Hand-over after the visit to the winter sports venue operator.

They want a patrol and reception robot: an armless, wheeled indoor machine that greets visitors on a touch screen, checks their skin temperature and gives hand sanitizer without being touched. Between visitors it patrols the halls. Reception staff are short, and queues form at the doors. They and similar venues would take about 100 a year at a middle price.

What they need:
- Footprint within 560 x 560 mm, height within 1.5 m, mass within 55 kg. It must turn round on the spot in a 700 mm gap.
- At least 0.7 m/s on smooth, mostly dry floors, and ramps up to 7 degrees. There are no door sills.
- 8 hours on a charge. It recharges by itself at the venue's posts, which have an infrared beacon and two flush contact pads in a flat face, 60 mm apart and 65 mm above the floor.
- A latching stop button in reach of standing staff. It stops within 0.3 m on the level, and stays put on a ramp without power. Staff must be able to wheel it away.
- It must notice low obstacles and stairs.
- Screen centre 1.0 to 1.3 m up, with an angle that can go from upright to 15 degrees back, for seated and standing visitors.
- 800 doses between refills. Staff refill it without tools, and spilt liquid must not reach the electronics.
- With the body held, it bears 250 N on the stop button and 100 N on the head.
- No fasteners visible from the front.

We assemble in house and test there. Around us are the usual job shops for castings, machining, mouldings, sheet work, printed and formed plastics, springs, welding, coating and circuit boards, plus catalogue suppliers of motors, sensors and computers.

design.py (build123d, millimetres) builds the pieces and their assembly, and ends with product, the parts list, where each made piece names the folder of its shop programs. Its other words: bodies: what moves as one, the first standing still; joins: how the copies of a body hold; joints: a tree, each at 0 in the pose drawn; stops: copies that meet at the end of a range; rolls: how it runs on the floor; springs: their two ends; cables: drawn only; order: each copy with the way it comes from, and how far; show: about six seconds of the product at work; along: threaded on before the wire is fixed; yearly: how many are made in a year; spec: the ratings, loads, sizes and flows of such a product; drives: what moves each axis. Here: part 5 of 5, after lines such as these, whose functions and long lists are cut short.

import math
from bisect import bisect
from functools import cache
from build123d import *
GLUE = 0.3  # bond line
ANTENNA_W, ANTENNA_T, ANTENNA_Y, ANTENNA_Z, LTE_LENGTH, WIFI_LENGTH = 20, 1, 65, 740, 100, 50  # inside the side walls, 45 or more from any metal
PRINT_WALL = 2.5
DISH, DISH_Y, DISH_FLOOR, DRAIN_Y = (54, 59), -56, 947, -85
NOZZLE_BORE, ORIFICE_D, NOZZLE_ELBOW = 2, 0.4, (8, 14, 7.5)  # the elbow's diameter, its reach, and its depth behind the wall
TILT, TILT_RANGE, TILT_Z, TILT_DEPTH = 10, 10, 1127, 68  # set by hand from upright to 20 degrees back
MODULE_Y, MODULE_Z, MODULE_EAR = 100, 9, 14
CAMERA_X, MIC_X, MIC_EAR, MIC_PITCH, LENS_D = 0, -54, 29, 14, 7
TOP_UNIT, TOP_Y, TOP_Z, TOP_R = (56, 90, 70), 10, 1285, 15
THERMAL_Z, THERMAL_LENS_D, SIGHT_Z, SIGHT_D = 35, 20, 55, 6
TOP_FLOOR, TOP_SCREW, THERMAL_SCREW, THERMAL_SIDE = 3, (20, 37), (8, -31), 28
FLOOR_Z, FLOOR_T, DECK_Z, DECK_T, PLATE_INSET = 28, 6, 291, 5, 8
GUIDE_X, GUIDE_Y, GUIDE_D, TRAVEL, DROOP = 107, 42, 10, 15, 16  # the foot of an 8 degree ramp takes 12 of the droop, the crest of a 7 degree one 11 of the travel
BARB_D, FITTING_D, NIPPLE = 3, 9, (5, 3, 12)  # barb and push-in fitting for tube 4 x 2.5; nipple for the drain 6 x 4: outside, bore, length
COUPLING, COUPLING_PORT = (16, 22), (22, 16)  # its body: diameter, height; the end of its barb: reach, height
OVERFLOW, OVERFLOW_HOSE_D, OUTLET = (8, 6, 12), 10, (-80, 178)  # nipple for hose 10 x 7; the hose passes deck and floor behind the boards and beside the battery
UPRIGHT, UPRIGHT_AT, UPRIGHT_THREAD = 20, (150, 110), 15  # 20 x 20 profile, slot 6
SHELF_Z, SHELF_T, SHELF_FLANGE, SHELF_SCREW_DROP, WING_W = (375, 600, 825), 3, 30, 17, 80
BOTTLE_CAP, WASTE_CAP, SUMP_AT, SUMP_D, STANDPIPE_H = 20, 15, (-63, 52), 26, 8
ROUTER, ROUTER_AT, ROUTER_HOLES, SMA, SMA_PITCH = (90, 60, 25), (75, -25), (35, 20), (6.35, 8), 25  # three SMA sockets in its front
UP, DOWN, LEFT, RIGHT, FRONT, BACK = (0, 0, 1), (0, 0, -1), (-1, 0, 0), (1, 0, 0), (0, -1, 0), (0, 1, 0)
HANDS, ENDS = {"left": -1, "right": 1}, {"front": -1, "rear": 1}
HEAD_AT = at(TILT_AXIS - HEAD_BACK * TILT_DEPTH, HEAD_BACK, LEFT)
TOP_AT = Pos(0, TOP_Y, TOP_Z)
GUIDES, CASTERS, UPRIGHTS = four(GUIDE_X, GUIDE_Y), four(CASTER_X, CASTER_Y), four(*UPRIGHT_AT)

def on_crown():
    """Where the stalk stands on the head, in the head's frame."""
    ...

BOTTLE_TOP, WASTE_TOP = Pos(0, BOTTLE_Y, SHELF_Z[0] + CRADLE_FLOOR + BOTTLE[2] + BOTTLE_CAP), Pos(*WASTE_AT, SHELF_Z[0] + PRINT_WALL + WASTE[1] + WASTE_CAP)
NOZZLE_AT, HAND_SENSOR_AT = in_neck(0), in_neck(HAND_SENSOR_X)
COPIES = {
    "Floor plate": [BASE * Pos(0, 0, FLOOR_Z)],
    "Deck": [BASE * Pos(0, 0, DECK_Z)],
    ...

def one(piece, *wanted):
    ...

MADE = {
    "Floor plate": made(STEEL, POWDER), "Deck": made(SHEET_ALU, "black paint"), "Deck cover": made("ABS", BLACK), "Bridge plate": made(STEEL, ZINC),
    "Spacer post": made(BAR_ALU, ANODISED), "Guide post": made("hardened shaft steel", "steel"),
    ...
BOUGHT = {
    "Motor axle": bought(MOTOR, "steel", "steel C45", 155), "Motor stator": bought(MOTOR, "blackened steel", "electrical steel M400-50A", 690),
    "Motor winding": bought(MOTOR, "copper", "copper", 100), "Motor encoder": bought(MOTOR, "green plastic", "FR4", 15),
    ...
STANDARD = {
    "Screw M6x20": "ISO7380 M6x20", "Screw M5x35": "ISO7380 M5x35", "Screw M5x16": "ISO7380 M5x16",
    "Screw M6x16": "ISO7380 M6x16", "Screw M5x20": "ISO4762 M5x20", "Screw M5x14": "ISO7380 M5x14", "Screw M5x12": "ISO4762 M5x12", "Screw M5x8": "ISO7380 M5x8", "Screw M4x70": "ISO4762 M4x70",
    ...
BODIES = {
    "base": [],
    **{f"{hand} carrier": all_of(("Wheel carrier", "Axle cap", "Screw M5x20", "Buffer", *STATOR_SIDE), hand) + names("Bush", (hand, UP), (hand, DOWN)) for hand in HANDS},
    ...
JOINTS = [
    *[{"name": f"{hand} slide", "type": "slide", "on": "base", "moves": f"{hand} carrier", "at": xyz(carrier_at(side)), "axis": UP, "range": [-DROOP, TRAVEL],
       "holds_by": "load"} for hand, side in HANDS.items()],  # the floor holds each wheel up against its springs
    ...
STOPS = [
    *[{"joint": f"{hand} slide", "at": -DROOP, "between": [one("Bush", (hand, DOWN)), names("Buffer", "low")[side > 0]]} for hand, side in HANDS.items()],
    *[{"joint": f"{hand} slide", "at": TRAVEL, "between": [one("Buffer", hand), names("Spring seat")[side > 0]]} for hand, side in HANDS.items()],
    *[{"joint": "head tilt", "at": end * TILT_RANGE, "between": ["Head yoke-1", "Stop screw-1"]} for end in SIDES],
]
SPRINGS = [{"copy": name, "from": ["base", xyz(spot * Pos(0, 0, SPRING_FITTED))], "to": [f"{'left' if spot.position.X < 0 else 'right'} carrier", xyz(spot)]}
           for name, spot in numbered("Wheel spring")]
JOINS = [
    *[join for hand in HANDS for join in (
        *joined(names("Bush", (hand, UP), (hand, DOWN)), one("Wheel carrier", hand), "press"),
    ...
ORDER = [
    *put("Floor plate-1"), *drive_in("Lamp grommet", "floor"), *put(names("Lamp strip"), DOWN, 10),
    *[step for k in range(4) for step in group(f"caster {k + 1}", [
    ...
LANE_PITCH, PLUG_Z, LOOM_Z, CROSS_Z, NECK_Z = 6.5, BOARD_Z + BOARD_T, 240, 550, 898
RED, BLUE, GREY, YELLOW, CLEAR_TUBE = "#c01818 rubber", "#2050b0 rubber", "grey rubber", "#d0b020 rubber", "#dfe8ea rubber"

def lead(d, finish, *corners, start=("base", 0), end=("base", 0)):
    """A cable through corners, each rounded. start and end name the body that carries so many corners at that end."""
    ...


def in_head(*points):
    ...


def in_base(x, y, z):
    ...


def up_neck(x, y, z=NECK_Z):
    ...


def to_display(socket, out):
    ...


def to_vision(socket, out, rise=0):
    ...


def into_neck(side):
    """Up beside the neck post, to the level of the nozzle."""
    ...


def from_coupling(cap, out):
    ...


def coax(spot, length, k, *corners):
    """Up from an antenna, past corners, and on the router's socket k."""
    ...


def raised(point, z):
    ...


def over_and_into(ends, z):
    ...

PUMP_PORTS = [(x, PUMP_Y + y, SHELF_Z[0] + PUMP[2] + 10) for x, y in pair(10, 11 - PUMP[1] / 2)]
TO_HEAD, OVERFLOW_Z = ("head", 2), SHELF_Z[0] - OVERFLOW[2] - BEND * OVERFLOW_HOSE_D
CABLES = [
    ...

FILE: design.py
    coax(COPIES["LTE antenna"][0], LTE_LENGTH, -1, (-UPRIGHT_AT[0], -73), (ROUTER_AT[0] - 50, -73)),
    coax(COPIES["LTE antenna"][1], LTE_LENGTH, 0, (UPRIGHT_AT[0], -90), (ROUTER_AT[0] + 20, -90)),
    coax(COPIES["Wi-Fi antenna"][0], WIFI_LENGTH, 1, (UPRIGHT_AT[0] - 10, -75)),
    # head: video, the hub's uplink, and what hangs on the hub
    lead(4, "black rubber", *over_and_into(to_vision("video", 16), NECK_Z)[::-1], *up_neck(0, 4), *to_display("video", 60), end=TO_HEAD),
    lead(3.5, "black rubber", *over_and_into(to_vision("USB 1", 14, 4), NECK_Z + 5)[::-1], *up_neck(-7, 0, NECK_Z + 5), *to_display("uplink", 52), end=TO_HEAD),
    *[lead(3.5, GREY, *in_head((x, MODULE_Y, MODULE_Z + 4.5), (x, MODULE_Y, 36)), *to_display(socket, 36), start=("head", 4)) for x, socket in ((MIC_X, "microphones"), (CAMERA_X, "camera"))],
    lead(3.5, GREY, *[(TOP_AT * Pos(0, y, THERMAL_Z)).position for y in (PRINT_WALL + GLUE + 6 + THERMAL_SIDE - TOP_UNIT[1] / 2, 16)], (HEAD_AT * on_crown() * Pos(0, 0, -25)).position,
         *to_display("thermal", 46), start=("head", 5)),
    # sanitizer: polyurethane tube from the bottle's coupling to the pump and on to the nozzle, a silicone drain from the collar's dish to the waste bottle's coupling,
    # and the tray's overflow, which ends under the floor plate. A bottle comes out when its coupling is unlatched; the tubes stay in the body
    lead(4, CLEAR_TUBE, *from_coupling(BOTTLE_TOP, 40), *over_and_into(PUMP_PORTS[:1], BOTTLE_TOP.position.Z + COUPLING_PORT[1])),
    lead(4, CLEAR_TUBE, PUMP_PORTS[1], raised(PUMP_PORTS[1], CROSS_Z - 50), *[(5.5, DRAIN_Y, z) for z in (CROSS_Z + 20, NECK_Z + 4)], *into_neck(-1),
         *[(NOZZLE_AT * Pos(-NOZZLE_ELBOW[1] - x, 0, -NOZZLE_ELBOW[2])).position for x in (12, 0)]),
    lead(6, CLEAR_TUBE, *[(0, DRAIN_Y, z) for z in (DISH_FLOOR - NIPPLE[2], CROSS_Z - 20)], *from_coupling(WASTE_TOP, 25)[::-1]),
    lead(OVERFLOW_HOSE_D, CLEAR_TUBE, *[(*SUMP_AT, z) for z in (SHELF_Z[0] - OVERFLOW[2], OVERFLOW_Z)], *[in_base(*OUTLET, z) for z in (OVERFLOW_Z - 2, FLOOR_Z - 5)]),
]

product = {
    "name": "Patrol and reception robot",
    "yearly": 100,
    "pieces": {**{name: {"folder": name.lower().replace(" ", "_"), **piece} for name, piece in MADE.items()}, **BOUGHT, **{name: {"bought": size} for name, size in STANDARD.items()}},
    "bodies": BODIES,
    "joins": JOINS,
    "joints": JOINTS,
    "stops": STOPS,
    "springs": SPRINGS,
    "drives": [*[{"joint": f"{hand} wheel", "by": [one("Motor stator", hand), one("Motor magnets", hand)], "rated": 5, "peak": 12, "speed": 558, "brake": True} for hand in HANDS],
               {"joint": "scan", "by": ["Scanner foot-1", "Scanner head-1"], "rated": 0.005, "peak": 0.015, "speed": 3600}],
    "rolls": {"along": FRONT, "wheels": [*[[f"{hand} wheel", one("Tyre", hand)] for hand in HANDS], *[[f"caster {k + 1} wheel", one("Caster wheel", k)] for k in range(4)]]},
    "cables": CABLES,
    "order": ORDER,
    "show": [{"move": {"roll": 700, "scan": 1440}, "seconds": 2.2},
             {"move": {"head tilt": TILT_RANGE, "scan": 2160}, "light": True, "seconds": 0.8},
             {"move": {"head tilt": -TILT_RANGE, "scan": 2880}, "seconds": 1},
             {"move": {"roll": 600, "head tilt": 0, "scan": 3240, **{f"caster {k + 1} swivel": math.copysign(180, x) for k, (x, _) in enumerate(CASTERS)}}, "seconds": 0.7},
             {"move": {"roll": 300, "scan": 3780, **{f"{hand} slide": TRAVEL / 2 for hand in HANDS}}, "seconds": 0.8},
             {"move": {"roll": 0, "scan": 4320, **{f"{hand} slide": 0 for hand in HANDS}}, "seconds": 0.8}],
    "spec": {"grams": 45000,
             "volts": 25.9, "run_hours": 8,
             # the dish's drain and the tray's overflow; the pumped side runs in bought units and tube
             "flows": [{"of": "water", "bar": 0, "in": [*spot, top - 1], "out": [*spot, bottom + 1], "bore": bore} for spot, top, bottom, bore in (
                 ((0, DRAIN_Y), DISH_FLOOR, DISH_FLOOR - NIPPLE[2], NIPPLE[1]), (SUMP_AT, SHELF_Z[0] + STANDPIPE_H, SHELF_Z[0] - OVERFLOW[2], OVERFLOW[1]))],
             # what the parts must bear with the body held; free-standing, a push of about 65 N on the head tips a robot of this mass and footprint
             "loads": [{"on": "Stop button-1", "newtons": 250, "way": FRONT}, {"on": "Head rim-1", "newtons": 100, "way": BACK}]},
}
